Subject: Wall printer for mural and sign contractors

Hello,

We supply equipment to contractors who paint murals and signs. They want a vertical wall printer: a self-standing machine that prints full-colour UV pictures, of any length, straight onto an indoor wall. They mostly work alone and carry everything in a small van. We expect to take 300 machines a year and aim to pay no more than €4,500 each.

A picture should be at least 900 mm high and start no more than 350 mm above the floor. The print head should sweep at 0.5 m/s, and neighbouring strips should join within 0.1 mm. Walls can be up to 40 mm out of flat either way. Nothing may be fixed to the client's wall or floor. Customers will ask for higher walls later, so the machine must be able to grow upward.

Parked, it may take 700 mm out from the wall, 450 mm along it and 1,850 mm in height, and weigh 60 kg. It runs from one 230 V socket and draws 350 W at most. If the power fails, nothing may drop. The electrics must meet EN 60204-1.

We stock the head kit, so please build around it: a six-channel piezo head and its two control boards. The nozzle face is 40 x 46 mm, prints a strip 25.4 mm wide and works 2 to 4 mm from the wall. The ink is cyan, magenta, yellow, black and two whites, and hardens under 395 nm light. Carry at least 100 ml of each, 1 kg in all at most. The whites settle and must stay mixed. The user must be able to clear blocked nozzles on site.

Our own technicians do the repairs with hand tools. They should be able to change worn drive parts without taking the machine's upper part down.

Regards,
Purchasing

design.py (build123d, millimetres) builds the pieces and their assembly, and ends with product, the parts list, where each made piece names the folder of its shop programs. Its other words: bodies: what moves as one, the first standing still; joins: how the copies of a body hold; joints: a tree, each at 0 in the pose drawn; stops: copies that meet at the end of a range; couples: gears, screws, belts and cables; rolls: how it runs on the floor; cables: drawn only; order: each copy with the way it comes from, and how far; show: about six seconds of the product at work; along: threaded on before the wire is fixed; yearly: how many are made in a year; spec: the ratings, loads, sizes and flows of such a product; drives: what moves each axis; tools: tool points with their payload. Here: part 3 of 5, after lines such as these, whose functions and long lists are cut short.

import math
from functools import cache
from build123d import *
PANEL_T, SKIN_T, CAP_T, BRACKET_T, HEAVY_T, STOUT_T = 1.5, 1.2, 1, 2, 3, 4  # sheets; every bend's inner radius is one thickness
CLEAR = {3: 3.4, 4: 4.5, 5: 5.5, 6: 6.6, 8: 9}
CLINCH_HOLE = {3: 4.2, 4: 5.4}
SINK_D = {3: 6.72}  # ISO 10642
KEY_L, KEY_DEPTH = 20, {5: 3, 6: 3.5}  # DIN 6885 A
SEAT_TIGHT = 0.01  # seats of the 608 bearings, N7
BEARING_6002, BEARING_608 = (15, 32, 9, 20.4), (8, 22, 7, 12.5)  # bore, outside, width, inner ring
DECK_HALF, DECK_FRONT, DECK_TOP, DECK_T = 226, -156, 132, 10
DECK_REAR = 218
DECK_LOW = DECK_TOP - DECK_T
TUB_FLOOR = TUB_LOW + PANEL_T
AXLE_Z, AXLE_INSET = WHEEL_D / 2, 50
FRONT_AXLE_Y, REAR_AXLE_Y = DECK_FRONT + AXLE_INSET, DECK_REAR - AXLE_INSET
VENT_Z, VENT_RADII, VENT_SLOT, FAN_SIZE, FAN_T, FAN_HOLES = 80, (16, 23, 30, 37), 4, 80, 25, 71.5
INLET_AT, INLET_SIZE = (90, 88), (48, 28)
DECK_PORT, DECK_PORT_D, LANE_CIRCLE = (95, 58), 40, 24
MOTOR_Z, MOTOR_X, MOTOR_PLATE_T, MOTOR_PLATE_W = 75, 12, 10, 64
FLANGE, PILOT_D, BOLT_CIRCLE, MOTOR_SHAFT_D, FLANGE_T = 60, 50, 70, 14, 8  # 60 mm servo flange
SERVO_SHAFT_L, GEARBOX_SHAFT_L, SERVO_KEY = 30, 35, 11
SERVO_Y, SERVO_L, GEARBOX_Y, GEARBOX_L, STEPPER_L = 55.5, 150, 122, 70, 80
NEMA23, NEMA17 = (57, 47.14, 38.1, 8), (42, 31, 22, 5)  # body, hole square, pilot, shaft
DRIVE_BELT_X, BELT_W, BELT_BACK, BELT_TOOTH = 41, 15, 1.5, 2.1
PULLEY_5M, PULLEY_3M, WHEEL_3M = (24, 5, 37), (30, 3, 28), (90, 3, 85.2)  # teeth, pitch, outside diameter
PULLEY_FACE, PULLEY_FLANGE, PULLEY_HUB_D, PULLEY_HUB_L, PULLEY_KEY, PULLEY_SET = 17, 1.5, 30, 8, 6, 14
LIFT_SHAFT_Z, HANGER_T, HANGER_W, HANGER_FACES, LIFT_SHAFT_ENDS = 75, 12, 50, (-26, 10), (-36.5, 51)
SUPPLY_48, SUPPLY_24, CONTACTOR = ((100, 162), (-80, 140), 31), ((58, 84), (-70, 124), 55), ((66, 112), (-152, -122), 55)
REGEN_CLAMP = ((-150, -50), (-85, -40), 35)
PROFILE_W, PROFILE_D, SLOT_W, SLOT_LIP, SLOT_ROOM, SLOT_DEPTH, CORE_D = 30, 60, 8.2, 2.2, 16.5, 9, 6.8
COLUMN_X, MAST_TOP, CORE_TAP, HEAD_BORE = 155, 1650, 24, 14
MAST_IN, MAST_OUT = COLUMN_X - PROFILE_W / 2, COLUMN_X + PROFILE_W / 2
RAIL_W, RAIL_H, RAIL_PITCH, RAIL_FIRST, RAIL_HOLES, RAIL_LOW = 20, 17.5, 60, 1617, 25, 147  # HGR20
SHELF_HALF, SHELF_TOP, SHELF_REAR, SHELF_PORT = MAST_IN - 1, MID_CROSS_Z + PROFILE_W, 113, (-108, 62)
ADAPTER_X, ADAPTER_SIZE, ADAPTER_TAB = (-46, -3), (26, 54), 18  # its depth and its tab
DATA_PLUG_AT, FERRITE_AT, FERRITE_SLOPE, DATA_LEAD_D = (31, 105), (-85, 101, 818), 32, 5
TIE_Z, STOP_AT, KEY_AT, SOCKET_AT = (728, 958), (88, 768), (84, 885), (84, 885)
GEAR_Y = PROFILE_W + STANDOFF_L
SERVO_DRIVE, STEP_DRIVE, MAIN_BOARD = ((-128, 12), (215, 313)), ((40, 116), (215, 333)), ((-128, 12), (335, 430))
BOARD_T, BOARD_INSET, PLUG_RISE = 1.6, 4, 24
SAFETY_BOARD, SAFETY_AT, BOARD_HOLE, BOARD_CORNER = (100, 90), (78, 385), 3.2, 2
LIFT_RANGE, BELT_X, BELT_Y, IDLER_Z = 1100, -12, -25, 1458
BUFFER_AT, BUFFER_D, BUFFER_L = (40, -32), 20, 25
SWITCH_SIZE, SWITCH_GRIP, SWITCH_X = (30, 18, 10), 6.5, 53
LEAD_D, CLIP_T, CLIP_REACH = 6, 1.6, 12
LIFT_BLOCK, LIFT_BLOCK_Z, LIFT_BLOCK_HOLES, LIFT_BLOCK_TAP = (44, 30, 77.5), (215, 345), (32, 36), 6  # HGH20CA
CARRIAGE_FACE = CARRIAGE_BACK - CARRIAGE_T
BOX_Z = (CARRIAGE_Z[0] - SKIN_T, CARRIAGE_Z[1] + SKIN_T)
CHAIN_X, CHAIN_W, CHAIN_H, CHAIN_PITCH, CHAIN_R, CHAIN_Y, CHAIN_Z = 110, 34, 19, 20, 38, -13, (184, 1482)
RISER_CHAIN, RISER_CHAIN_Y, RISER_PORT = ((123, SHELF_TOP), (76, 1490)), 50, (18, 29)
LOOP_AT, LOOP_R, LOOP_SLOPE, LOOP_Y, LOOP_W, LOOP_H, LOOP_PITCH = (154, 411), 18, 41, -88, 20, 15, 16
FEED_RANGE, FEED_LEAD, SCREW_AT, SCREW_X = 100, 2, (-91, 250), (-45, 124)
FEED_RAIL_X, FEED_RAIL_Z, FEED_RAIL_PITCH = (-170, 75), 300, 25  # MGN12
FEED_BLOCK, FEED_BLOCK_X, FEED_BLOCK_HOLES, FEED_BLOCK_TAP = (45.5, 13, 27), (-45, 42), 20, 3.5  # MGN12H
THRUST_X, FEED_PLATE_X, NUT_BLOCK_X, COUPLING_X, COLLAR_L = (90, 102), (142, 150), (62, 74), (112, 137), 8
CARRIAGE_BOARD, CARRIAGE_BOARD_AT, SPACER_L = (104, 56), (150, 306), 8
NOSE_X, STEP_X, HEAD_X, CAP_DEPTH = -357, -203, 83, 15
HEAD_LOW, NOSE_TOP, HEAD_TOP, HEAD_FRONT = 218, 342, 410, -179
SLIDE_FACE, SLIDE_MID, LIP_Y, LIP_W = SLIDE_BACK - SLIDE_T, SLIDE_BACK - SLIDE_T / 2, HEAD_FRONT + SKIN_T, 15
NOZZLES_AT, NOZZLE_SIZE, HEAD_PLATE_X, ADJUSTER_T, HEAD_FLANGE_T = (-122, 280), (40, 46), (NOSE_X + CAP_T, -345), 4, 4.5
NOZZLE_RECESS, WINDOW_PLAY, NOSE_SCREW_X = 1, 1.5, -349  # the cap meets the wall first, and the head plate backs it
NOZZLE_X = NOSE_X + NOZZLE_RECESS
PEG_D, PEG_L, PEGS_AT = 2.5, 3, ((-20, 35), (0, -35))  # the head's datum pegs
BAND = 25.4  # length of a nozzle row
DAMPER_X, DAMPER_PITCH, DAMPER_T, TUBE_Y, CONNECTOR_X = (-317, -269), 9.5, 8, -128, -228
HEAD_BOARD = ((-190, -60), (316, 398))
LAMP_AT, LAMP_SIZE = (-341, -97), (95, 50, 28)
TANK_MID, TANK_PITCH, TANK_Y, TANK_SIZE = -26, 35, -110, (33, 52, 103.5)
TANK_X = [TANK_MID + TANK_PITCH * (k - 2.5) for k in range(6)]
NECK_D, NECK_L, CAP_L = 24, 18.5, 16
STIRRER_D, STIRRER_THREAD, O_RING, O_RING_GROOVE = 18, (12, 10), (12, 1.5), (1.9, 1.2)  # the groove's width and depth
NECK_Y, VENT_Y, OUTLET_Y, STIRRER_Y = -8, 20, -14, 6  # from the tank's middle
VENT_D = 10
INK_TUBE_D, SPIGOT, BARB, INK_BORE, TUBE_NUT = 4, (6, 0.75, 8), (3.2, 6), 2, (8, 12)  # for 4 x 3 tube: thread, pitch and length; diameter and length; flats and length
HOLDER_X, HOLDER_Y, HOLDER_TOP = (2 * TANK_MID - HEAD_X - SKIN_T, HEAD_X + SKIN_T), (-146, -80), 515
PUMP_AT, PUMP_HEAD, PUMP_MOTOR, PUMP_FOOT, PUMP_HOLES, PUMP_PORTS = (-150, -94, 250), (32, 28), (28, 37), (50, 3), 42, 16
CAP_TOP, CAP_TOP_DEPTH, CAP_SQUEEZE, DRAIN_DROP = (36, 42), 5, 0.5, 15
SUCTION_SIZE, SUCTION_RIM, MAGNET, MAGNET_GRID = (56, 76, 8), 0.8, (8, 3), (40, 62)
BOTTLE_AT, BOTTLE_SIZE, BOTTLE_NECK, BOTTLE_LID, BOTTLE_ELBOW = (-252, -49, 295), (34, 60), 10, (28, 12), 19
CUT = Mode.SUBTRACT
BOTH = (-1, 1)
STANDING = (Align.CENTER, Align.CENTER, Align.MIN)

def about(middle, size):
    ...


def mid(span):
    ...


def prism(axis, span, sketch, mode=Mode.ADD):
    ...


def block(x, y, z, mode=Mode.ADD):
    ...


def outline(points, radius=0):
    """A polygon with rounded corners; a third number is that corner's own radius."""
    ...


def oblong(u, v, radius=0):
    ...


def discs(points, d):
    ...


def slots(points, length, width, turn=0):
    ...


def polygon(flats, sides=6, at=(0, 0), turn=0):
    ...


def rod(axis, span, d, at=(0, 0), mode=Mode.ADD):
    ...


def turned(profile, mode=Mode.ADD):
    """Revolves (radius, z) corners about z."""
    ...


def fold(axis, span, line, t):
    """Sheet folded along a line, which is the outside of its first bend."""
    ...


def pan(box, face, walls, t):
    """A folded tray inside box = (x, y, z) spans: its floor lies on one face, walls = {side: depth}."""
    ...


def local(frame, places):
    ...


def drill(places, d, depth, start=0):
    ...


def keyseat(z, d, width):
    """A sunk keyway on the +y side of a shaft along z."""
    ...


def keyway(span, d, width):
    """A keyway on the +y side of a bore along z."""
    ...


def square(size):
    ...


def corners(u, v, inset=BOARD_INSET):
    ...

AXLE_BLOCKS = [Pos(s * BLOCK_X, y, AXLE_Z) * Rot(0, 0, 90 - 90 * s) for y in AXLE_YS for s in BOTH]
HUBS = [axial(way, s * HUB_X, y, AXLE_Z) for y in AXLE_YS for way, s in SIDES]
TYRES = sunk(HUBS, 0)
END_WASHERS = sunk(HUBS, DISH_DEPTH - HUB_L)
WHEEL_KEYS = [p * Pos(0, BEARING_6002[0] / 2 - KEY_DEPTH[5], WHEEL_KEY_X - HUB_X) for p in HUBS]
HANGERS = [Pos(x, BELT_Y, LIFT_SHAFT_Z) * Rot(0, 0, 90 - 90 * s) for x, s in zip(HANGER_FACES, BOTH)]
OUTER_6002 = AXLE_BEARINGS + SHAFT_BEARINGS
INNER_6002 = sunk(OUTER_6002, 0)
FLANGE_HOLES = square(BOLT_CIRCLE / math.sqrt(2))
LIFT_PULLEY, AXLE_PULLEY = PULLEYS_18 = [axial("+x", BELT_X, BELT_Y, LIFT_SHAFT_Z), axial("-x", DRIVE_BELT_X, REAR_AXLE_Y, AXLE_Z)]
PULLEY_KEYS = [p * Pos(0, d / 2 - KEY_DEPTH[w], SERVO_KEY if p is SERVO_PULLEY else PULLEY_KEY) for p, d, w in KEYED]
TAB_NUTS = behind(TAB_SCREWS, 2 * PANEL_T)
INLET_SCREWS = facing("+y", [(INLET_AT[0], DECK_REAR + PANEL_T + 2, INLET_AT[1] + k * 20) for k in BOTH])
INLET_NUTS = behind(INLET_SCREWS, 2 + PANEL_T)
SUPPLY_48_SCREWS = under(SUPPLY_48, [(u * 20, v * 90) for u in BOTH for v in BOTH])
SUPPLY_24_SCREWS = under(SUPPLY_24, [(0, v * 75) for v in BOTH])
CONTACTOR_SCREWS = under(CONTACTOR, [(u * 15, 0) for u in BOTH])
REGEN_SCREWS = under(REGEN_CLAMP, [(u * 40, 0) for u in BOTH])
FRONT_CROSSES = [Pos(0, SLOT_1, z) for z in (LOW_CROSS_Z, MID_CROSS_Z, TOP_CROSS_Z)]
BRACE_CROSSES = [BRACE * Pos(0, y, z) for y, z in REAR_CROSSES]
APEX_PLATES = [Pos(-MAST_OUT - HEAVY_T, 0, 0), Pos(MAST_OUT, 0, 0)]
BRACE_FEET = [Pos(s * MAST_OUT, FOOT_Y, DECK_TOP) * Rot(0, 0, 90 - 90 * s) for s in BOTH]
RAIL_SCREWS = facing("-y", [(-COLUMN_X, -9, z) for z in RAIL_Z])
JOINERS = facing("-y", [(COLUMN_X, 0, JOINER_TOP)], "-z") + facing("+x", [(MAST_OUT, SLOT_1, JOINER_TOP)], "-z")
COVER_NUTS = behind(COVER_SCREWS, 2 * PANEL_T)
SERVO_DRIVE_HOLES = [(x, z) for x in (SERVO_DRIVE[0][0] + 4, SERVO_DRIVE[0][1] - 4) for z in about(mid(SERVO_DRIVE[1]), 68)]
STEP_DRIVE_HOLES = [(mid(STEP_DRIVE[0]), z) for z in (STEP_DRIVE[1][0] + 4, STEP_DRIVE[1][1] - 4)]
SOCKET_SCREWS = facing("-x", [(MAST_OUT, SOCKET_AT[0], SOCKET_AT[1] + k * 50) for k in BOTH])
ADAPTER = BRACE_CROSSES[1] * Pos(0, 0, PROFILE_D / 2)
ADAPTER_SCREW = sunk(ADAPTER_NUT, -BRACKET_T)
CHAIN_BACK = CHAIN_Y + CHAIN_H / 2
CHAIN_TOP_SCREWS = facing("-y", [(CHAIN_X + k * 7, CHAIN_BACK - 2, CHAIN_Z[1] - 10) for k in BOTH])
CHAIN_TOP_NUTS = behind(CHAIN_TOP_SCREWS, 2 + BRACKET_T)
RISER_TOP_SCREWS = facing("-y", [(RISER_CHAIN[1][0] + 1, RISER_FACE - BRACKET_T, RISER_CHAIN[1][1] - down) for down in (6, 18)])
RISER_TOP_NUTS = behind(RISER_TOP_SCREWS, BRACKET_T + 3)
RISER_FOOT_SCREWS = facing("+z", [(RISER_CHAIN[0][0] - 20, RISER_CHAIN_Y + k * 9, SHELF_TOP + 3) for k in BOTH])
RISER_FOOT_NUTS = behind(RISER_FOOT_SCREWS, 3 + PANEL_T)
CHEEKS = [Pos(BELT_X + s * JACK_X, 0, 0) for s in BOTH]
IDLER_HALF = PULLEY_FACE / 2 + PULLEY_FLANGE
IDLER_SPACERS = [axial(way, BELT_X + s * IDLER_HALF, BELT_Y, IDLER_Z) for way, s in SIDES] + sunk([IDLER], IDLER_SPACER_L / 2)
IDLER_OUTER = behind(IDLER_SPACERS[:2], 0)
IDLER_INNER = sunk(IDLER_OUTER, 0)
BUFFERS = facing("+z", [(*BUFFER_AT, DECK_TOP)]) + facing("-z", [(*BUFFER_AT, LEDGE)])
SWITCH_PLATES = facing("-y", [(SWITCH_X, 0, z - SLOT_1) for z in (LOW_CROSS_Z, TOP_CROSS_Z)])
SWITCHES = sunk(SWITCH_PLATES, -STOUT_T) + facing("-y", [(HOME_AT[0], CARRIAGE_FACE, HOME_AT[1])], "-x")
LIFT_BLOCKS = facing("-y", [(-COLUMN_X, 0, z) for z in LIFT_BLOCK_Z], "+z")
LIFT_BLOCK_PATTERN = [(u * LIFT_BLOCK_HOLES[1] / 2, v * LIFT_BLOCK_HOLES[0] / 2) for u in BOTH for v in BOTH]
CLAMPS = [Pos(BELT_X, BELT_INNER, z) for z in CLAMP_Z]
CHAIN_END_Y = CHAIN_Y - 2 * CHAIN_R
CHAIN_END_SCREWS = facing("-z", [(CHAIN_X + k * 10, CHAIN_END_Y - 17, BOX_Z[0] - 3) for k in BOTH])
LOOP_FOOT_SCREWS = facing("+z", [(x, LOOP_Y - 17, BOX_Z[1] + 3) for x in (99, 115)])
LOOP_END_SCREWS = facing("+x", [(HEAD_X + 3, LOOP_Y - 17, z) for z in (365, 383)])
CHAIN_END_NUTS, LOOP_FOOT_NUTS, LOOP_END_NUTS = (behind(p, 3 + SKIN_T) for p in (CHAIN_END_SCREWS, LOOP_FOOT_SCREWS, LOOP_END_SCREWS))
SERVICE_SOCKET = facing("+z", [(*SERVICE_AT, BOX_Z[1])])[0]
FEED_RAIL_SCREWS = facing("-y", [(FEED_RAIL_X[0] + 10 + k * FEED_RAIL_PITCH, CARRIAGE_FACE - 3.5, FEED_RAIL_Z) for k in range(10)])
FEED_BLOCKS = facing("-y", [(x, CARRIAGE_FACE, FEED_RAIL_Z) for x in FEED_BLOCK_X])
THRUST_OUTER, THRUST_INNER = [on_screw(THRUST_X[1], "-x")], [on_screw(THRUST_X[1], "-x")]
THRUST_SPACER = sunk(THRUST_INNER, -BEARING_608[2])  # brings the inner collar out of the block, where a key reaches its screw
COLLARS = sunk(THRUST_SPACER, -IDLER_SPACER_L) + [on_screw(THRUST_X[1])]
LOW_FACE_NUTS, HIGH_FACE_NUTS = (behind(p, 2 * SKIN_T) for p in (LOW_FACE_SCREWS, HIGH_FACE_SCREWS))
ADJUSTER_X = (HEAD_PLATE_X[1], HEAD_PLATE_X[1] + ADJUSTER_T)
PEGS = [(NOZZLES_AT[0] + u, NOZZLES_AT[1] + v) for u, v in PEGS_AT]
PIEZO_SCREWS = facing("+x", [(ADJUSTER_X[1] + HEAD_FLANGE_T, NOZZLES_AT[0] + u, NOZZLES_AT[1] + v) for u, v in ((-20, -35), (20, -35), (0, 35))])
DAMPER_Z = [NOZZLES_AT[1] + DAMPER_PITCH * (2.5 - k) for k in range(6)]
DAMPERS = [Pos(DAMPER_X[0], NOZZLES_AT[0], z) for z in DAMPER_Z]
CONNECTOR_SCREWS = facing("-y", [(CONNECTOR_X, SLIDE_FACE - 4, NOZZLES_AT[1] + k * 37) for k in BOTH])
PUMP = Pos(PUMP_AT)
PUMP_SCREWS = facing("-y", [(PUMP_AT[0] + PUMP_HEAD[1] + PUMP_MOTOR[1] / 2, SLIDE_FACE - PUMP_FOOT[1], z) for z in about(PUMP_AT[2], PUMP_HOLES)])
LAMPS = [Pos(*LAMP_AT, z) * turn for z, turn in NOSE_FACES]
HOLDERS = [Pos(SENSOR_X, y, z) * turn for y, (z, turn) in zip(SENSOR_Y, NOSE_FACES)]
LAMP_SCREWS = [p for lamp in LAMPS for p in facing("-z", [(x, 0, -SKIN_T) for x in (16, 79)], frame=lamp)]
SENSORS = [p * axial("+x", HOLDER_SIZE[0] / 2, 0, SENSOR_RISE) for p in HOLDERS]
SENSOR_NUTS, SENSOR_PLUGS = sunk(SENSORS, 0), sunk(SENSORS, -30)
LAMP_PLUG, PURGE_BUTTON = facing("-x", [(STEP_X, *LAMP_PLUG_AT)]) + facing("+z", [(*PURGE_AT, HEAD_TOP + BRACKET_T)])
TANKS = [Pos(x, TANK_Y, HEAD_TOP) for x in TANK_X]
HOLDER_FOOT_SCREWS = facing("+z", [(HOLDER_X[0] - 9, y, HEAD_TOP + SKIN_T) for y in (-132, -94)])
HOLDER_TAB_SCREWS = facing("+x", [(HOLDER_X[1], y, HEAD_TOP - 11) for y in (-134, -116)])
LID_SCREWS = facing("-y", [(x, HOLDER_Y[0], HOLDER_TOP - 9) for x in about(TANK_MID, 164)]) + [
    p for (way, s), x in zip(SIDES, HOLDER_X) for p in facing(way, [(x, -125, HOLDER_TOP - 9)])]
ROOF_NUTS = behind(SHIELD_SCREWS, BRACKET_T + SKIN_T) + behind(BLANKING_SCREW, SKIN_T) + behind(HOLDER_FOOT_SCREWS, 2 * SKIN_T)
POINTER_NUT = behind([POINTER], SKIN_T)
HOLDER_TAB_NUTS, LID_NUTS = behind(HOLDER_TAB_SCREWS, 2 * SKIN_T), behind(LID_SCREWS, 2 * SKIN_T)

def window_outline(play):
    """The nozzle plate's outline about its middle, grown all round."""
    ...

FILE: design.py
def make_tank_holder():
    with BuildPart() as holder:
        (left, right), (front, back) = HOLDER_X, HOLDER_Y
        fold("z", (HEAD_TOP + 3, HOLDER_TOP), [(left, back), (left, front), (right, front), (right, back)], SKIN_T)
        block((left + 4, right - 4), (front, front + SKIN_T), (HEAD_TOP + 0.2, HOLDER_TOP))
        fold("y", (front + 5, back), [(left + SKIN_T, HEAD_TOP + 10), (left + SKIN_T, HEAD_TOP), (left - 16, HEAD_TOP)], SKIN_T)
        block((right - SKIN_T, right), (front + 5, front + 37), (HEAD_TOP - 18, HOLDER_TOP))
        drill(HOLDER_FOOT_SCREWS + HOLDER_TAB_SCREWS + LID_SCREWS, CLEAR[3], SKIN_T)
    return holder.part


def make_tank_lid():
    with BuildPart() as lid:
        box = ((HOLDER_X[0] + SKIN_T, HOLDER_X[1] - SKIN_T), (HOLDER_Y[0] + SKIN_T, HOLDER_Y[1]), (HEAD_TOP, HOLDER_TOP))
        top = (HOLDER_TOP - SKIN_T, HOLDER_TOP)
        pan(box, "+z", {"-x": 16, "+x": 16, "-y": 16, "+y": HOLDER_TOP - HEAD_TOP - 0.5}, SKIN_T)
        prism("z", top, discs([(x, TANK_Y + NECK_Y) for x in TANK_X], NECK_D + 1), CUT)
        prism("z", top, discs([(x, TANK_Y + VENT_Y) for x in TANK_X], VENT_D + 1), CUT)
        drill(LID_NUTS, CLINCH_HOLE[3], SKIN_T)
    return lid.part

# ---------------------------------------------------------------- bought parts: fasteners


def shank(d, length):
    tip = min(0.12 * d, 0.6)
    return [(0, -length), (d / 2 - tip, -length), (d / 2, tip - length)]


def hex_socket(flats, top, depth):
    prism("z", (top - depth, top), polygon(flats), CUT)


@cache
def make_cap_screw(d, length):
    head, key = {3: (5.5, 2.5), 4: (7, 3), 5: (8.5, 4), 6: (10, 5), 8: (13, 6)}[d]
    with BuildPart() as screw:
        turned(shank(d, length) + [(d / 2, 0), (head / 2, 0), (head / 2, 0.9 * d), (head / 2 - 0.1 * d, d), (0, d)])
        hex_socket(key, d, 0.55 * d)
    return screw.part


@cache
def make_button_screw(d, length):
    head, key, high = 1.9 * d if d < 6 else 10.5, {3: 2, 4: 2.5, 6: 4}[d], 0.55 * d
    with BuildPart() as screw:
        turned(shank(d, length) + [(d / 2, 0), (head / 2, 0), (head / 2, 0.15 * high), (0.4 * head, 0.65 * high), (0.62 * key, high), (0, high)])
        hex_socket(key, high, 0.7 * high)
    return screw.part


@cache
def make_countersunk_screw(d, length):
    with BuildPart() as screw:
        turned(shank(d, length) + [(d / 2, (d - SINK_D[d]) / 2), (SINK_D[d] / 2, 0), (0, 0)])
        hex_socket(2 * d / 3, 0, 0.4 * d)
    return screw.part


@cache
def make_set_screw(d, length):
    with BuildPart() as screw:
        turned(shank(d, length) + [(d / 2, 0), (0, 0)])
        hex_socket(d / 2, 0, 0.4 * length)
    return screw.part


@cache
def make_jack_screw(length):  # threaded to the head
    with BuildPart() as screw:
        turned(shank(5, length) + [(2.5, 0), (0, 0)])
        prism("z", (0, 3.5), polygon(8))
    return screw.part


@cache
def make_pin(d, length, edge):
    """A dowel or a disc magnet."""
    with BuildPart() as pin:
        rod("z", (0, length), d)
        chamfer(pin.edges().filter_by(GeomType.CIRCLE), edge)
    return pin.part


@cache
def make_ring(bore, outside, length):
    """A washer, spacer or bearing ring."""
    with BuildPart() as ring:
        rod("z", (0, length), outside)
        rod("z", (0, length), bore, mode=CUT)
    return ring.part


@cache
def make_nut(d, flats, height):
    with BuildPart() as nut:
        prism("z", (0, height), polygon(flats))
        rod("z", (0, height), d, mode=CUT)
    return nut.part


@cache
def make_lock_nut():
    with BuildPart() as nut:
        prism("z", (0, 3.2), polygon(7))
        turned([(0, 3.2), (3.3, 3.2), (2.8, 5), (0, 5)])  # nylon insert
        rod("z", (0, 5), 4, mode=CUT)
    return nut.part


@cache
def make_o_ring():
    with BuildPart() as ring:
        Torus((O_RING[0] + O_RING[1]) / 2, O_RING[1] / 2)
    return ring.part


@cache
def make_cable_clip():
    with BuildPart() as clip:
        loop = (CLIP_REACH, CLIP_T + LEAD_D / 2)
        prism("z", (0, CLIP_T), oblong((-6, CLIP_REACH), about(0, 12)))
        rod("y", about(0, 12), LEAD_D + 2 * CLIP_T - 0.2, loop)
        rod("y", about(0, 12), LEAD_D, loop, CUT)
        rod("z", (0, CLIP_T), CLEAR[6], mode=CUT)
    return clip.part


@cache
def make_clinch_nut(d):
    body, height = {3: (6.3, 1.5), 4: (7.9, 2)}[d]
    with BuildPart() as nut:
        turned([(d / 2, -0.9), (CLINCH_HOLE[d] / 2, -0.9), (CLINCH_HOLE[d] / 2, 0), (body / 2, 0), (body / 2, height), (d / 2, height)])
    return nut.part


@cache
def make_stud(d, length):
    with BuildPart() as stud:
        turned([(0, 0), (d / 2, 0), (d / 2, length - 0.48), (d / 2 - 0.48, length), (0, length)])
    return stud.part


@cache
def make_slot_nut():
    with BuildPart() as nut:
        half = [(3.9, -0.4), (3.9, -SLOT_LIP), (7.5, -SLOT_LIP), (7.5, -5), (4.5, -8)]
        prism("x", about(0, 16), outline(half + [(-u, v) for u, v in half[::-1]]))
        rod("z", (-8, 0), 6, mode=CUT)
        with Locations(Pos(5.7, 0, 1.5 - SLOT_DEPTH)):
            Sphere(1.5)  # sprung against the slot's floor: the nut stays where it is put
    return nut.part


@cache
def make_key(width):
    with BuildPart() as key:
        prism("y", (0, width), slots([(0, 0)], KEY_L, width, 90))
    return key.part


@cache
def make_grommet(hole, sheet):
    with BuildPart() as grommet:
        bore, r = hole / 2 - 1.5, hole / 2
        turned([(bore, 1.5), (r + 1.5, 1.5), (r + 1.5, 0), (r, 0), (r, -sheet), (r + 1, -sheet), (r, -sheet - 1.5), (bore, -sheet - 1.5)])
    return grommet.part


def make_deck_grommet():
    with BuildPart() as grommet:
        r = DECK_PORT_D / 2 + 0.2  # squeezed in the port
        turned([(0, 1.5), (r + 1.5, 1.5), (r + 1.5, 0), (r, 0), (r, -DECK_T), (r + 1, -DECK_T), (r, -DECK_T - 1.5), (0, -DECK_T - 1.5)])
        with PolarLocations(LANE_CIRCLE / 2, 8):
            Hole(3.75)
    return grommet.part


@cache
def make_earth_lug():
    with BuildPart() as lug:
        rod("z", (0, 1), 9)
        block(about(0, 4), (0, 9), (0, 1))
        rod("y", (8, 18), 4.4, (0, 2.2))
        rod("z", (0, 1), 4.3, mode=CUT)
    return lug.part




def octagon(size, corner):
    a, b = size / 2, size / 2 - corner
    return outline([(b, -a), (a, -b), (a, b), (b, a), (-b, a), (-a, b), (-a, -b), (-b, -a)])


def servo_flange(hole):
    prism("z", (-FLANGE_T, 0), octagon(FLANGE, 2))
    rod("z", (0, 3), PILOT_D - 0.04)
    prism("z", (-FLANGE_T, 0), discs(FLANGE_HOLES, hole), CUT)


def keyed_output(length, key):
    rod("z", (-15, length), MOTOR_SHAFT_D)
    keyseat(DRIVE_BELT_X - key - MOTOR_X, MOTOR_SHAFT_D, 5)


def make_lift_motor():
    with BuildPart() as motor:
        servo_flange(CLEAR[5])
        prism("z", (30 - SERVO_L, -FLANGE_T), octagon(FLANGE, 18))
        rod("z", (-SERVO_L, 30 - SERVO_L), FLANGE - 4)  # encoder, behind the brake
        for z in (-95, -135):
            block((-38, -25), about(0, 16), about(z, 18))  # plugs
        rod("z", (-100, -14), 31, mode=CUT)
        rod("z", (-14, 3), MOTOR_SHAFT_D + 0.1, mode=CUT)
    return motor.part


def make_lift_rotor():
    with BuildPart() as rotor:
        keyed_output(SERVO_SHAFT_L, SERVO_KEY)
        rod("z", (-99.9, -14.1), 30)
    return rotor.part


def make_gearbox():
    with BuildPart() as gearbox:
        servo_flange(5)
        rod("z", (20 - GEARBOX_L, -FLANGE_T), FLANGE)
        prism("z", (-GEARBOX_L, 20 - GEARBOX_L), octagon(NEMA23[0], 2))
        rod("z", (-GEARBOX_L, 2 - GEARBOX_L), NEMA23[2] + 0.04, mode=CUT)
        rod("z", (-GEARBOX_L, -35.1), 18.2, mode=CUT)
        rod("z", (-35.1, -14.9), 45, mode=CUT)
        rod("z", (-15, 3), MOTOR_SHAFT_D + 0.1, mode=CUT)
        prism("z", (-GEARBOX_L, 10 - GEARBOX_L), discs(square(NEMA23[1]), 4), CUT)
    return gearbox.part


def make_gearbox_output():
    with BuildPart() as carrier:
        keyed_output(GEARBOX_SHAFT_L, PULLEY_KEY)
        rod("z", (-35, -15), 44)
    return carrier.part


def make_gearbox_input():
    with BuildPart() as sun:
        rod("z", (3 - GEARBOX_L, 25 - GEARBOX_L), 18)
        rod("z", (25 - GEARBOX_L, -35.5), 8)
        rod("z", (-GEARBOX_L, 22 - GEARBOX_L), NEMA23[3], mode=CUT)
    return sun.part


def make_travel_motor():
    size, holes, pilot, shaft = NEMA23
    with BuildPart() as motor:
        prism("z", (-STEPPER_L, 0), octagon(size, 2))
        for u, v in square(size):
            block(about(u, 22), about(v, 22), (-STEPPER_L, -5), CUT)
        rod("z", (0, 1.6), pilot)
        block((25, 35), about(0, 16), about(12 - STEPPER_L, 18))  # plug
        prism("z", (-5, 0), discs(square(holes), 5), CUT)
        rod("z", (-50, -8), 31, mode=CUT)
        rod("z", (-8, 2), shaft + 0.1, mode=CUT)
    return motor.part


def make_travel_rotor():
    with BuildPart() as rotor:
        rod("z", (-49.9, -8.1), 30)
        rod("z", (-9, 21), NEMA23[3])
    return rotor.part


def make_feed_motor():
    size, holes, pilot, shaft = NEMA17
    with BuildPart() as motor:
        prism("z", (-48, 0), octagon(size, 4))
        rod("z", (0, 2), pilot - 0.04)
        block(about(0, 16), (18, 25), (-46, -38))  # plug
        prism("z", (-5, 0), discs(square(holes), 3), CUT)
        rod("z", (-40, -8), 23, mode=CUT)
        rod("z", (-8, 2), shaft + 0.1, mode=CUT)
    return motor.part


def make_feed_rotor():
    with BuildPart() as rotor:
        rod("z", (-39.9, -8.1), 22)
        rod("z", (-9, 24), NEMA17[3])
    return rotor.part


def toothed_rim(size, flanged):
    teeth, pitch, d = size
    rod("z", about(0, PULLEY_FACE), d)
    with BuildSketch() as grooves:
        with PolarLocations(d / 2, teeth):
            SlotOverall(0.86 * pitch, 0.62 * pitch)
    prism("z", about(0, PULLEY_FACE), grooves.sketch, CUT)
    for s in BOTH:
        rod("z", (s * PULLEY_FACE / 2, s * IDLER_HALF), d + 6 if flanged else d - 4)


@cache
def make_pulley(size, bore, key):
    with BuildPart() as pulley:
        z = (-IDLER_HALF, IDLER_HALF + PULLEY_HUB_L)
        toothed_rim(size, size[0] < 40)
        rod("z", (IDLER_HALF, z[1]), PULLEY_HUB_D)
        rod("z", z, bore, mode=CUT)
        keyway(z, bore, key)
        rod("y", (0, PULLEY_HUB_D), 5, (0, PULLEY_SET), CUT)
    return pulley.part


def make_idler():
    with BuildPart() as idler:
        toothed_rim(PULLEY_5M, True)
        rod("z", about(0, 2 * IDLER_HALF), 19, mode=CUT)
        for s in BOTH:
            rod("z", (s * (IDLER_HALF - BEARING_608[2]), s * IDLER_HALF), BEARING_608[1] - SEAT_TIGHT, mode=CUT)
    return idler.part


def wrap(a, ra, b, rb):
    """What a taut band round two wheels encloses."""
    a, b = Vector(*a), Vector(*b)
    spread = math.degrees(math.acos((ra - rb) / (b - a).length))
    left, right = ((b - a).normalized().rotate(Axis.Z, s * spread) for s in BOTH)
    with BuildSketch() as sketch:
        with BuildLine():
            Line(a + left * ra, b + left * rb)
            ThreePointArc(b + left * rb, b + (b - a).normalized() * rb, b + right * rb)
            Line(b + right * rb, a + right * ra)
            ThreePointArc(a + right * ra, a + (a - b).normalized() * ra, a + left * ra)
        make_face()
    return sketch.sketch


def belt(x, a, da, b, db):
    prism("x", about(x, BELT_W), wrap(a, da / 2 + BELT_BACK, b, db / 2 + BELT_BACK))
    prism("x", about(x, BELT_W), wrap(a, da / 2, b, db / 2), CUT)


def make_travel_belt():
    with BuildPart() as part:
        belt(DRIVE_BELT_X, (GEARBOX_Y, MOTOR_Z), PULLEY_5M[2], (REAR_AXLE_Y, AXLE_Z), PULLEY_5M[2])
    return part.part


def make_reduction_belt():
    with BuildPart() as part:
        belt(DRIVE_BELT_X, (SERVO_Y, MOTOR_Z), PULLEY_3M[2], (BELT_Y, LIFT_SHAFT_Z), WHEEL_3M[2])
    return part.part


def make_lift_belt():  # its teeth are drawn on the rear run only
    with BuildPart() as part:
        belt(BELT_X, (BELT_Y, LIFT_SHAFT_Z), PULLEY_5M[2], (BELT_Y, IDLER_Z), PULLEY_5M[2])
        root, heights = BELT_Y + PULLEY_5M[2] / 2, range(LIFT_SHAFT_Z + 15, IDLER_Z - 10, PULLEY_5M[1])
        teeth = [(root - rise, z + dz) for z in heights for rise, dz in ((0, -1.5), (BELT_TOOTH, -0.8), (BELT_TOOTH, 0.8), (0, 1.5))]
        prism("x", about(BELT_X, BELT_W), outline(teeth + [(root + 1, teeth[-1][1]), (root + 1, teeth[0][1])]))
    return part.part


def rail_section(width, height, waist, play=0):
    """A profile rail, standing on v = 0, with a ball groove along each side."""
    w, (low, top, depth) = width / 2 + play, waist
    half = [(w, 0), (w, low + play / 2), (w - depth, low + depth + play / 2), (w - depth, top - depth - play / 2), (w, top - play / 2), (w, height - 1 + play / 2), (w - 1, height + play)]
    return outline(half + [(-u, v) for u, v in half[::-1]])


LIFT_WAIST, FEED_WAIST = (5, 13.5, 2.2), (3.5, 6.3, 1)


def make_lift_rail():
    with BuildPart() as rail:
        prism("z", (RAIL_LOW, MAST_TOP), Pos(-COLUMN_X, 0) * Rot(0, 0, 180) * rail_section(RAIL_W, RAIL_H, LIFT_WAIST))
        drill(RAIL_SCREWS, 9.5, RAIL_H - 9, 9 - RAIL_H)
        drill(RAIL_SCREWS, 6, 9)
        prism("y", (-RAIL_H, 0), slots([(-COLUMN_X - 3, MAST_TOP)], 18, 5, 90), CUT)  # locates the upper section's rail
    return rail.part


@cache
def make_lift_block():
    width, height, length = LIFT_BLOCK
    with BuildPart() as part:
        block(about(0, 50.5), about(0, width), (4.6, height))
        block(about(0, length), about(0, width - 1), (4.6, height - 0.6))  # end caps with wipers
        rod("x", (length / 2, length / 2 + 8), 7, (0, height - 6))  # grease nipple
        prism("x", about(0, length), rail_section(RAIL_W, RAIL_H, LIFT_WAIST, 0.04), CUT)
        prism("z", (height - LIFT_BLOCK_TAP, height), discs(LIFT_BLOCK_PATTERN, 5), CUT)
    return part.part


def make_feed_rail():
    with BuildPart() as rail:
        prism("x", FEED_RAIL_X, Pos(CARRIAGE_FACE, FEED_RAIL_Z) * Rot(0, 0, 90) * rail_section(12, 8, FEED_WAIST))
        drill(FEED_RAIL_SCREWS, 6, 4.5, -4.5)
        drill(FEED_RAIL_SCREWS, 3.5, 3.5)
    return rail.part


@cache
def make_feed_block():
    length, height, width = FEED_BLOCK
    with BuildPart() as part:
        block(about(0, 32.4), about(0, width), (3, height))
        block(about(0, length), about(0, width - 0.4), (3, height - 0.3))
        prism("x", about(0, length), rail_section(12, 8, FEED_WAIST, 0.04), CUT)
        prism("z", (height - FEED_BLOCK_TAP, height), discs(square(FEED_BLOCK_HOLES), 3), CUT)
    return part.part


def make_feed_screw():
    with BuildPart() as screw:
        length = SCREW_X[1] - SCREW_X[0]
        turned([(0, 0), (3.2, 0), (4, 0.8), (4, length - 0.8), (3.2, length), (0, length)])
    return screw.part


def make_feed_nut():
    with BuildPart() as nut:
        rod("z", (-11.5, 0), 10.2)
        rod("z", (0, 4), 22)
        rod("z", (-12, 4), 8.1, mode=CUT)
        prism("z", (0, 4), discs(square(16 / math.sqrt(2)), 3), CUT)
    return nut.part


def make_coupling():
    with BuildPart() as coupling:
        length = COUPLING_X[1] - COUPLING_X[0]
        rod("z", (0, length), 19)
        rod("z", (0, 13), 8, mode=CUT)
        rod("z", (0, length), NEMA17[3], mode=CUT)
        for z, s in ((5.5, 1), (length - 6.5, -1)):
            block((0, s * 10), about(0, 20), (z, z + 1), CUT)
            block((0, s * 10), about(0, 1), (z, (length - s * length) / 2), CUT)
    return coupling.part


@cache
def make_collar():
    with BuildPart() as collar:
        turned([(4, 0), (6, 0), (6, 0.5), (8, 0.5), (8, COLLAR_L), (4, COLLAR_L)])
        block((0, 9), about(0, 1), (0, COLLAR_L), CUT)
        rod("y", (2.5, 9), 4.2, (6, COLLAR_L / 2), CUT)
        prism("y", (2.5, 4.5), discs([(6, COLLAR_L / 2)], 3.8) - polygon(1.5, at=(6, COLLAR_L / 2)))  # the clamp screw's head
    return collar.part


@cache
def make_buffer():
    with BuildPart() as buffer:
        turned(shank(6, 8) + [(3, 0), (BUFFER_D / 2, 0), (BUFFER_D / 2, BUFFER_L, 3), (0, BUFFER_L)])
    return buffer.part


def chain(axis, middle, width, height, pitch, path, first=0):
    """A drag chain along a path: two side bands with a pivot at each link, and a bar across each face."""
    length = path.length
    stations = [(path.position_at(s / length), path.tangent_at(s / length)) for s in range(pitch // 2, int(length) - 4, pitch)]
    with BuildSketch() as band:
        trace(path, line_width=height)
        with Locations(*(p + t * pitch / 2 for p, t in stations[first + 1:-2])):
            Circle(height / 7, mode=CUT)
    with BuildSketch() as bars:
        with Locations(*(Pos(p) * Rot(0, 0, math.degrees(math.atan2(t.Y, t.X))) * Pos(0, s * (height / 2 - 1.2)) for p, t in stations[first:] for s in BOTH)):
            Rectangle(pitch * 0.55, 1.6)
    low, top = about(middle, width)
    prism(axis, (low, low + 3), band.sketch)
    prism(axis, (top - 3, top), band.sketch)
    prism(axis, (low + 3, top - 3), bars.sketch)


def bight(start, centre, radius, way, end):
    """A path from start, round half a circle whose crown lies the given way from its centre, to end."""
    centre, way = Vector(*centre), Vector(*way)
    side = Vector(-way.Y, way.X) * radius
    side *= math.copysign(1, side.dot(Vector(*start) - centre))
    with BuildLine() as path:
        Line(start, centre + side)
        ThreePointArc(centre + side, centre + way * radius, centre - side)
        Line(centre - side, end)
    return path.wire()


@cache
def lift_chain():
    with BuildPart() as part:
        x, under_box = about(CHAIN_X, CHAIN_W), (BOX_Z[0] - 3, BOX_Z[0])
        path = bight((CHAIN_Y, CHAIN_Z[1]), (CHAIN_Y - CHAIN_R, CHAIN_Z[0]), CHAIN_R, (0, -1), (CHAIN_END_Y, BOX_Z[0]))
        block(x, (CHAIN_BACK - 2, CHAIN_BACK), (CHAIN_Z[1] - 20, CHAIN_Z[1]))
        block(x, (CHAIN_Y - CHAIN_H / 2, CHAIN_Y - CHAIN_H / 2 + 2), (CHAIN_Z[1] - 5, CHAIN_Z[1]))
        block(x, (CHAIN_END_Y - 23, CHAIN_END_Y - 7.5), under_box)
        drill(CHAIN_TOP_SCREWS, CLEAR[4], 2)
        drill(CHAIN_END_SCREWS, CLEAR[3], 3)
        chain("x", CHAIN_X, CHAIN_W, CHAIN_H, CHAIN_PITCH, path, 1)
    return part.part


# Each moving chain is drawn as its fixed and its moving part, not link by link
CHAIN_PARTING = Plane.XZ.offset(CHAIN_H / 2 + 0.5 - CHAIN_Y)


def make_lift_chain():
    with BuildPart() as part:
        add(lift_chain())
        split(bisect_by=CHAIN_PARTING, keep=Keep.BOTTOM)
    return part.part


def make_lift_chain_end():
    with BuildPart() as part:
        add(lift_chain())
        split(bisect_by=CHAIN_PARTING.offset(0.1), keep=Keep.TOP)
    return part.part


def make_riser_chain():
    with BuildPart() as part:
        foot, top = RISER_CHAIN
        chain("y", RISER_CHAIN_Y, CHAIN_W, CHAIN_H, CHAIN_PITCH, Wire([Edge.make_line(top, foot)]))
        block((foot[0] - 27, foot[0] - 8), about(RISER_CHAIN_Y, CHAIN_W), (SHELF_TOP, SHELF_TOP + 3))
        block(about(foot[0], 60), about(RISER_CHAIN_Y, 60), (SHELF_TOP - 5, SHELF_TOP), CUT)
        spout = [oblong(about(foot[0], RISER_PORT[0] - less), about(RISER_CHAIN_Y, RISER_PORT[1] - less), 3) for less in (0.4, 3.4)]
        prism("z", (SHELF_TOP - 4, SHELF_TOP + 3), spout[0] - spout[1])  # the end bracket lines the shelf's port
        drill(RISER_FOOT_SCREWS, CLEAR[4], 3)
        for nut in RISER_TOP_NUTS:
            x, y, z = nut.position
            prism("y", (y, y + 2), polygon(10, at=(x, z)) - polygon(7.2, at=(x, z)))  # nut pocket
        drill(RISER_TOP_SCREWS, CLEAR[4], 3, BRACKET_T)
    return part.part


LOOP_LEG, LOOP_BRACKET_Y = 50, (LOOP_Y - 23, LOOP_Y - LOOP_W / 2 + 3)
LOOP_WAY = Vector(math.cos(math.radians(LOOP_SLOPE)), math.sin(math.radians(LOOP_SLOPE)))


def on_loop(along, side):
    """The x and z of a point on the feed chain's upper (1) or lower (-1) leg, so far from its bight."""
    point = Vector(*LOOP_AT) + LOOP_WAY * along + Vector(-LOOP_WAY.Y, LOOP_WAY.X) * side * LOOP_R
    return point.X, point.Y


def make_feed_chain():
    with BuildPart() as part:
        chain("y", LOOP_Y, LOOP_W, LOOP_H, LOOP_PITCH, bight(on_loop(-84, -1), LOOP_AT, LOOP_R, LOOP_WAY, on_loop(-LOOP_LEG, 1)), 1)
        block((92, 122), LOOP_BRACKET_Y, (BOX_Z[1], BOX_Z[1] + 3))
        block((0, 200), about(LOOP_Y, 60), (0, BOX_Z[1]), CUT)
        drill(LOOP_FOOT_SCREWS, CLEAR[3], 3)
    return part.part


def make_feed_chain_end():
    with BuildPart() as part:
        chain("y", LOOP_Y, LOOP_W, LOOP_H, LOOP_PITCH, Wire([Edge.make_line(on_loop(-LOOP_LEG - 0.1, 1), on_loop(-76, 1))]))
        block((HEAD_X, HEAD_X + 3), LOOP_BRACKET_Y, (359, 389))
        block((0, HEAD_X), about(LOOP_Y, 60), (0, 500), CUT)
        drill(LOOP_END_SCREWS, CLEAR[3], 3)
    return part.part


# ---------------------------------------------------------------- bought parts: electrics and ink


def floor_unit(size, screws):
    block(size[0], size[1], (TUB_FLOOR, TUB_FLOOR + size[2]))
    drill(screws, 4, 6, PANEL_T)


def supply(size, screws):
    floor_unit(size, screws)
    (left, right), (front, rear), height = size
    top = TUB_FLOOR + height
    for y in (front, rear):
        block((left + 3, right - 3), about(y, 20), (top - 8, top), CUT)  # terminal strips
    prism("z", (top - 1, top), slots([(mid(size[0]), mid(size[1]) + 12 * k) for k in range(-6, 7)], right - left - 10, 5), CUT)


def make_drive_supply():
    with BuildPart() as part:
        supply(SUPPLY_48, SUPPLY_48_SCREWS)
    return part.part


def make_logic_supply():
    with BuildPart() as part:
        supply(SUPPLY_24, SUPPLY_24_SCREWS)
    return part.part


def make_contactor():
    with BuildPart() as part:
        floor_unit(CONTACTOR, CONTACTOR_SCREWS)
        for y in CONTACTOR[1]:
            block(CONTACTOR[0], about(y, 12), (TUB_FLOOR + 50, DECK_LOW), CUT)
    return part.part


def make_regen_clamp():
    with BuildPart() as part:
        floor_unit(REGEN_CLAMP, REGEN_SCREWS)
        x, y, height = REGEN_CLAMP
        prism("z", (TUB_FLOOR + height - 15, TUB_FLOOR + height), slots([(mid(x) + 8 * k, mid(y)) for k in range(-5, 5)], 60, 4, 90), CUT)  # fins
    return part.part


def make_fan():  # its rotor is drawn fast to its frame
    with BuildPart() as fan:
        z = (0, FAN_T)
        prism("z", z, oblong(about(0, FAN_SIZE), about(0, FAN_SIZE), 4))
        rod("z", z, FAN_SIZE - 4, mode=CUT)
        rod("z", (2, FAN_T), 30)
        with Locations(*(Rot(0, 0, 360 / 7 * k) * Pos(24, 0, 11) * Rot(40, 0, 0) for k in range(7))):
            Box(24, 20, 1.2)
        with Locations(*(Pos(0, 0, FAN_T - 1) * Rot(0, 0, turn) for turn in (45, -45))):
            Box(FAN_SIZE, 4, 2)
        prism("z", z, discs(square(FAN_HOLES), CLEAR[4]), CUT)
    return fan.part


def make_inlet():
    with BuildPart() as inlet:
        face, (x, z) = DECK_REAR + PANEL_T, INLET_AT
        block(about(x, INLET_SIZE[0] - 1), (face - 36, face), about(z, INLET_SIZE[1] - 1))
        prism("y", (face, face + 2), oblong(about(x, INLET_SIZE[0] + 6), about(z, 50), 5))
        prism("y", (face - 15, face + 2), outline([(x - 22, z - 8), (x + 2, z - 8), (x + 2, z + 4), (x - 2, z + 8), (x - 18, z + 8), (x - 22, z + 4)]), CUT)  # IEC 60320 C14
        block(about(x + 14, 11), (face, face + 6), about(z, 18))  # rocker
        drill(INLET_SCREWS, CLEAR[3], 2)
    return inlet.part


def drive(size, body, holes):
    """A drive on its base plate, with a finned back."""
    block(size[0], (GEAR_Y, GEAR_Y + BOARD_T), size[1])
    block(body[0], (GEAR_Y, GEAR_Y + 34), body[1])
    prism("y", (GEAR_Y + 28, GEAR_Y + 34), slots([(x, mid(body[1])) for x in range(body[0][0] + 8, body[0][1] - 4, 8)], 80, 4, 90), CUT)
    prism("y", (GEAR_Y, GEAR_Y + BOARD_T), discs(holes, CLEAR[3]), CUT)


def make_servo_drive():
    with BuildPart() as part:
        drive(SERVO_DRIVE, ((SERVO_DRIVE[0][0] + 9, SERVO_DRIVE[0][1] - 9), SERVO_DRIVE[1]), SERVO_DRIVE_HOLES)
    return part.part


def make_stepper_drive():
    with BuildPart() as part:
        drive(STEP_DRIVE, (STEP_DRIVE[0], (STEP_DRIVE[1][0] + 9, STEP_DRIVE[1][1] - 9)), STEP_DRIVE_HOLES)
    return part.part


def kit_board(size, face, s):
    """A board of the head kit, with its chips, a terminal strip at +x and ribbon sockets at -x; s is the way its parts stand in y."""
    (left, right), (low, top) = size
    skin = face + s * BOARD_T
    prism("y", (face, skin), oblong(*size, 2))
    prism("y", (face, skin), discs(corners(*size), BOARD_HOLE), CUT)
    block((right - 10, right - 1), (skin, skin + s * 12), (low + 10, top - 10))
    block((left + 30, right - 30), (skin, skin + s * 9), (low + 1, low + 9))
    block(about(mid(size[0]), 24), (skin, skin + s * 2.5), about(mid(size[1]), 24))
    for z in about(mid(size[1]), 34):
        block((left + 3, left + 9), (skin, skin + s * 5), about(z, 28))
        block(about(right - 30, 12), (skin, skin + s * 2), about(z, 10))


def make_main_board():
    with BuildPart() as part:
        kit_board(MAIN_BOARD, GEAR_Y, 1)
    return part.part


def make_head_board():
    with BuildPart() as part:
        kit_board(HEAD_BOARD, SLIDE_FACE - SPACER_L, -1)
    return part.part


@cache
def make_limit_switch():
    length, width, height = SWITCH_SIZE
    with BuildPart() as switch:
        prism("z", (0, height), oblong(about(0, length), about(0, width), 1))
        rod("z", (height - 0.3, height), 11, (-7, 0), CUT)  # sensing face
        block((5, length), about(0, width), (SWITCH_GRIP, height), CUT)
        prism("z", (0, height), discs([(9, k * 5.5) for k in BOTH], 3.2), CUT)
    return switch.part


def barrel(d, length):
    """The threaded barrel of a panel part, behind the panel's face."""
    return [(0, -length), (d / 2, -length), (d / 2, 0)]


def make_stop_button():
    with BuildPart() as button:
        turned(barrel(22, 30) + [(14.5, 0), (14.5, 5), (10, 5), (10, 12), (19, 12), (19, 17), (13, 21), (0, 22)])
    return button.part


def make_key_switch():
    with BuildPart() as switch:
        turned(barrel(22, 30) + [(14, 0), (14, 4), (11, 7), (0, 7)])
        block(about(0, 2), about(0, 8), (6, 16))  # the key, and the spare on its ring
        rod("x", about(0, 2), 21, (0, 25))
        rod("y", about(-22, 2), 20, (0, 16))
        with Locations(Pos(0, -17, 21) * Rot(0, 90, 0)):
            Torus(12, 0.8)
        rod("x", about(0, 2), 19, (-37, 16))
        block(about(0, 2), (-70, -44), about(16, 7))
    return switch.part


def make_socket_panel():
    with BuildPart() as panel:
        face, (y, z) = MAST_OUT + BRACKET_T, SOCKET_AT
        prism("x", (face, face + 14), oblong(about(y, 36), about(z, 124), 5))
        block((face - 22, face), about(y, 24), about(z, 70))
        block((face + 2, face + 14), about(y, 12), about(z + 16, 14), CUT)  # RJ45
        block((face + 4, face + 14), about(y, 5.2), about(z - 16, 12.6), CUT)  # USB A
        drill(SOCKET_SCREWS, 3, 8, BRACKET_T)
    return panel.part


def make_adapter():
    with BuildPart() as adapter:
        y = about(0, ADAPTER_SIZE[0])
        prism("y", y, outline([(ADAPTER_X[0], 0), (ADAPTER_X[1], 0), (ADAPTER_X[1], ADAPTER_SIZE[1], 5), (ADAPTER_X[0], ADAPTER_SIZE[1], 5)]))
        block((ADAPTER_X[0] - ADAPTER_TAB, ADAPTER_X[0]), y, (0, BRACKET_T))
        drill(local(ADAPTER, ADAPTER_SCREW), CLEAR[6], BRACKET_T)
    return adapter.part


def make_ferrite():
    with BuildPart() as ferrite:
        half = [(DATA_LEAD_D / 2, 14), (4, 14), (4, 11), (7.5, 11, 2)]
        turned(half + [(r, -z, *edge) for r, z, *edge in half[::-1]])
    return ferrite.part


def make_data_plug():
    with BuildPart() as plug:
        prism("z", (0, 8), outline([(0, -4), (10, -4), (13, -8), (34, -8), (34, 8), (13, 8), (10, 4), (0, 4)], 1))
        block((34, 46), about(0, 12), about(4, 4.5))  # USB A
    return plug.part


@cache
def make_round_plug():  # socket and plug are drawn mated, as one piece
    with BuildPart() as plug:
        turned(barrel(12, 6) + [(8, 0), (8, 2), (6, 2), (6, 5), (8, 5), (8, 13), (6.2, 13), (6.2, 26), (4.5, 29), (4.5, 34), (0, 34)])
        block(about(0, 16), about(0, 5), (28, 33))  # cable clamp
    return plug.part


def make_purge_button():
    with BuildPart() as button:
        turned(barrel(12, 18) + [(7.5, 0), (7.5, 1.5), (5, 2), (5, 4), (0, 4)])
    return button.part


def make_pointer():
    with BuildPart() as pointer:
        turned(shank(4, 5) + [(2, 0), (4, 0), (4, 8), (0, 8)])
        with Locations(Plane((0, 0, 6), z_dir=(-45, 0, 20)).location):
            Cylinder(1.4, 51, align=STANDING)
        rod("x", (-72, -44), 12, (0, 26))
        for x in (-64, -57, -50):
            rod("x", about(x, 4), 18, (0, 26))
        rod("x", (-76, -72), 8, (0, 26))
    return pointer.part


@cache
def make_lamp():
    length, width, height = LAMP_SIZE
    with BuildPart() as lamp:
        prism("x", (0, length), oblong(about(0, width), (0, height), 2))
        prism("z", (height, height + 9), oblong(about(length - 25, 40), about(0, 40), 3))  # fan
        for r in (8, 13, 18):
            prism("z", (height + 8, height + 9), discs([(length - 25, 0)], 2 * r) - discs([(length - 25, 0)], 2 * r - 5), CUT)
        prism("x", (0, 4), oblong(about(0, 42), about(height / 2, 10), 2), CUT)
        prism("x", (1, 4), discs([(6.5 * (k - 2.5), height / 2) for k in range(6)], 5.5))  # lenses
        for s in BOTH:
            prism("y", (s * (width / 2 - 3), s * width / 2), slots([(24, z) for z in (8, 14, 20)], 22, 3), CUT)  # air outlets
            for x in (8, length - 12):
                prism("y", (s * width / 2, s * (width / 2 + 0.8)), discs([(x, 17)], 4) - polygon(1.5, at=(x, 17)))  # the case's screws
        drill(local(LAMPS[0], LAMP_SCREWS[:2]), 3, 6, SKIN_T)
    return lamp.part

@cache
def make_sensor():
    with BuildPart() as sensor:
        turned([(0, -29.5), (7, -29.5), (7, -30), (9, -30), (9, 22), (6, 24), (6, 38), (0, 38)])
    return sensor.part


@cache
def make_sensor_plug():
    with BuildPart() as plug:
        turned([(6, 0), (7.5, 0), (7.5, 8), (9, 9), (9, 27), (6, 31), (0, 31), (0, 9), (6, 9)])
    return plug.part


def make_piezo_head():
    with BuildPart() as head:
        face, (y, z) = ADJUSTER_X[1], NOZZLES_AT
        prism("x", (NOZZLE_X, face), Pos(NOZZLES_AT) * window_outline(0))
        prism("x", (NOZZLE_X, NOZZLE_X + 0.2), slots([(y, z + 5 * (k - 2.5)) for k in range(6)], BAND, 0.8), CUT)  # nozzle rows
        prism("x", (face, face + HEAD_FLANGE_T), oblong(about(y, 54), about(z, 78), 3))
        prism("x", (face - PEG_L, face), discs(PEGS, PEG_D - 0.03))
        block((face, DAMPER_X[0]), about(y, 40), about(z, 60))
        prism("x", (DAMPER_X[0], DAMPER_X[0] + 6), discs([(y, h) for h in DAMPER_Z], 3))  # inlets
        block(about(DAMPER_X[0] - 8, 6), (y, y + 25), about(z, 34))  # ribbon socket
        drill(PIEZO_SCREWS, CLEAR[3], HEAD_FLANGE_T)
    return head.part


@cache
def make_damper():
    with BuildPart() as damper:
        length, inlet = DAMPER_X[1] - DAMPER_X[0], (TUBE_Y - NOZZLES_AT[0], 0)
        prism("z", about(0, DAMPER_T), oblong((0, length), about(0, 34), 2))
        prism("z", (DAMPER_T / 2 - 1, DAMPER_T / 2), oblong((10, length - 5), about(0, 26), 5), CUT)  # film
        prism("x", (length, length + 10), polygon(7, at=inlet))  # tube nut
        rod("x", (0, 7), 3, mode=CUT)
    return damper.part


def make_tube_connector():
    with BuildPart() as part:
        x = about(CONNECTOR_X, 14)
        prism("y", (SLIDE_FACE - 4, SLIDE_FACE), oblong(x, about(NOZZLES_AT[1], 84), 2))
        block(about(CONNECTOR_X, 4), (TUBE_Y, SLIDE_FACE), about(NOZZLES_AT[1], 40))
        block(x, about(TUBE_Y, 14), about(NOZZLES_AT[1], 60))
        prism("x", x, discs([(TUBE_Y, z) for z in DAMPER_Z], 4.4), CUT)
        drill(CONNECTOR_SCREWS, CLEAR[3], 4)
    return part.part


@cache
def make_tank(stirred):
    width, depth, height = TANK_SIZE
    with BuildPart() as tank:
        prism("z", (0, height), oblong(about(0, width), about(0, depth), 4))
        rod("z", (height, height + NECK_L), NECK_D, (0, NECK_Y))
        rod("z", (-SPIGOT[2], 0), SPIGOT[0], (0, OUTLET_Y))
        rod("z", (-SPIGOT[2] - BARB[1], 0), BARB[0], (0, OUTLET_Y))
        prism("z", (5, height - 5), oblong(about(0, width - 3), about(0, depth - 3), 2.5), CUT)
        rod("z", (height - 5, height + NECK_L), NECK_D - 4, (0, NECK_Y), CUT)
        rod("z", (-SPIGOT[2] - BARB[1], 5), INK_BORE, (0, OUTLET_Y), CUT)
        rod("z", (height - 5, height), 5, (0, VENT_Y), CUT)
        if stirred:
            d, length = STIRRER_THREAD
            rod("z", (0, length), STIRRER_D, (0, STIRRER_Y))
            rod("z", (0, length), d, (0, STIRRER_Y), CUT)
    return tank.part


@cache
def make_tube_nut():  # its throat squeezes the tube on the tank's barb
    with BuildPart() as nut:
        prism("z", (0, TUBE_NUT[1]), polygon(TUBE_NUT[0]))
        turned([(0, 0), (SPIGOT[0] / 2, 0), (SPIGOT[0] / 2, SPIGOT[2]), (INK_TUBE_D / 2, SPIGOT[2] + 2), (INK_TUBE_D / 2, TUBE_NUT[1]), (0, TUBE_NUT[1])], CUT)
    return nut.part


def make_ink_pump():  # its valves and diaphragm are left out
    (size, head), (d, length), face = PUMP_HEAD, PUMP_MOTOR, SLIDE_FACE - PUMP_AT[1]
    with BuildPart() as pump:
        ports = [(0, z) for z in about(0, PUMP_PORTS)]
        prism("x", (0, head), oblong(about(0, size), about(0, size), 4))
        rod("x", (head, head + length), d)
        prism("y", (face - PUMP_FOOT[1], face), oblong(about(head + length / 2, 16), about(0, PUMP_FOOT[0]), 3))
        block(about(head + length / 2, 16), (0, face), about(0, d / 2))
        prism("x", (-BARB[1], 0), discs(ports, BARB[0]))
        prism("x", (-BARB[1], head / 2), discs(ports, INK_BORE), CUT)
        drill(local(PUMP, PUMP_SCREWS), CLEAR[3], PUMP_FOOT[1])
    return pump.part


def make_cap_top():
    with BuildPart() as top:
        lip, drain = -NOZZLE_RECESS - CAP_SQUEEZE, (0, -DRAIN_DROP)
        prism("z", (lip, CAP_TOP_DEPTH), oblong(*(about(0, size) for size in CAP_TOP), 3))
        prism("z", (lip, CAP_TOP_DEPTH - 2), oblong(*(about(0, size - 3) for size in CAP_TOP), 1.5), CUT)
        rod("z", (CAP_TOP_DEPTH, SUCTION_SIZE[2] + BARB[1]), BARB[0], drain)
        rod("z", (0, SUCTION_SIZE[2] + BARB[1]), INK_BORE, drain, CUT)
    return top.part


def make_waste_bottle():
    with BuildPart() as bottle:
        r, neck, shoulder, low = BOTTLE_SIZE[0] / 2, NECK_D / 2, -PANEL_T, -PANEL_T - BOTTLE_SIZE[1]
        turned([(0, low), (r, low, 3), (r, shoulder, 2), (neck, shoulder), (neck, BOTTLE_NECK), (neck - 2, BOTTLE_NECK), (neck - 2, shoulder - 1), (r - 1, shoulder - 1, 1), (r - 1, low + 1, 2), (0, low + 1)])
    return bottle.part


def make_bottle_lid():
    d, height = BOTTLE_LID
    with BuildPart() as lid:
        rod("z", (0, height), d)
        rod("z", (0, BOTTLE_NECK + 0.5), NECK_D, mode=CUT)
        rod("z", (height, BOTTLE_ELBOW + 3), 6)
        rod("y", (-3 - BARB[1], 0), BARB[0], (0, BOTTLE_ELBOW))
        rod("z", (0, BOTTLE_ELBOW + 1.5), 3, mode=CUT)
        rod("y", (-3 - BARB[1], 0), INK_BORE, (0, BOTTLE_ELBOW), CUT)
        rod("z", (0, height), 1, (0, 7), CUT)  # vent
    return lid.part


@cache
def make_tank_cap():
    with BuildPart() as cap:
        turned([(NECK_D / 2, 0), (14.8, 0), (14.8, CAP_L + 3, 1.5), (0, CAP_L + 3), (0, CAP_L), (NECK_D / 2, CAP_L)])
        with BuildSketch() as ribs:
            with PolarLocations(14.8, 12):
                Circle(1.1)
        prism("z", (0, CAP_L), ribs.sketch)
    return cap.part


@cache
def make_tank_vent():
    with BuildPart() as vent:
        turned([(1, -5), (2.5, -5), (2.5, 0), (3.5, 0), (3.5, 8), (2.5, 10), (2.5, 30), (VENT_D / 2, 33), (VENT_D / 2, 48), (3.5, 51), (1, 51)])
    return vent.part


@cache
def make_stirrer():
    with BuildPart() as stirrer:
        (d, length), (width, depth) = STIRRER_THREAD, O_RING_GROOVE
        groove = [(d / 2 + width, 0), (d / 2 + width, -depth), (d / 2, -depth)]
        turned([(0, -30), (STIRRER_D / 2, -30), (STIRRER_D / 2, 0), *groove, (d / 2, length), (1.55, length), (1.55, -8), (0, -8)])
    return stirrer.part


@cache
def make_paddle():
    with BuildPart() as paddle:
        rod("z", (-7.9, 45), 3)
        block(about(0, 10), about(0, 1.2), (14, 45))  # passes the tank's M12 x 1 port
    return paddle.part

# ---------------------------------------------------------------- where the copies stand

CLINCHED = {  # sheet: its M3 nuts, its M4 nuts
    "Tub-1": ([], TAB_NUTS),
    "Rear cover-1": (INLET_NUTS, []),
    "Lower panel-1": ([], COVER_NUTS),
    "Shelf-1": ([], RISER_FOOT_NUTS),
    "Chain bracket-1": ([], CHAIN_TOP_NUTS),
    "Feed box-1": (CHAIN_END_NUTS + LOOP_FOOT_NUTS, []),
    "Head floor-1": (LOW_FACE_NUTS + LOOP_END_NUTS + HOLDER_TAB_NUTS, []),
    "Head roof-1": (HIGH_FACE_NUTS + ROOF_NUTS, POINTER_NUT),
    "Tank lid-1": (LID_NUTS, []),
}
PLACES = {
    "Axle block": AXLE_BLOCKS,
    "Wheel hub": HUBS,
    "Tyre": TYRES,
    "End washer": END_WASHERS,
    "Shaft hanger": HANGERS,
    "Cross member": FRONT_CROSSES + BRACE_CROSSES,
    "Apex plate": APEX_PLATES,
    "Brace foot": BRACE_FEET,
    "Joining strip": JOINERS,
    "Switch plate": SWITCH_PLATES,
    "Idler cheek": CHEEKS,
    "Idler spacer": IDLER_SPACERS + THRUST_SPACER,
    "Belt clamp": CLAMPS,
    "Sensor holder": HOLDERS,
    "Outer ring 6002": OUTER_6002,
    "Inner ring 6002": INNER_6002,
    "Outer ring 608": IDLER_OUTER + THRUST_OUTER,
    "Inner ring 608": IDLER_INNER + THRUST_INNER,
    "Shaft pulley": PULLEYS_18,
    "Key 5x5": WHEEL_KEYS + PULLEY_KEYS[2:],
    "Key 6x6": PULLEY_KEYS[:2],
    "Lift block": LIFT_BLOCKS,
    "Feed block": FEED_BLOCKS,
    "Collar": COLLARS,
    "Buffer": BUFFERS,
    "Limit switch": SWITCHES,
    "Round plug": [SERVICE_SOCKET, LAMP_PLUG],
    "Lamp": LAMPS,
    "Wall sensor": SENSORS,
    "Sensor plug": SENSOR_PLUGS,
    "Damper": DAMPERS,
    "Colour tank": TANKS[:4],
    "White tank": TANKS[4:],
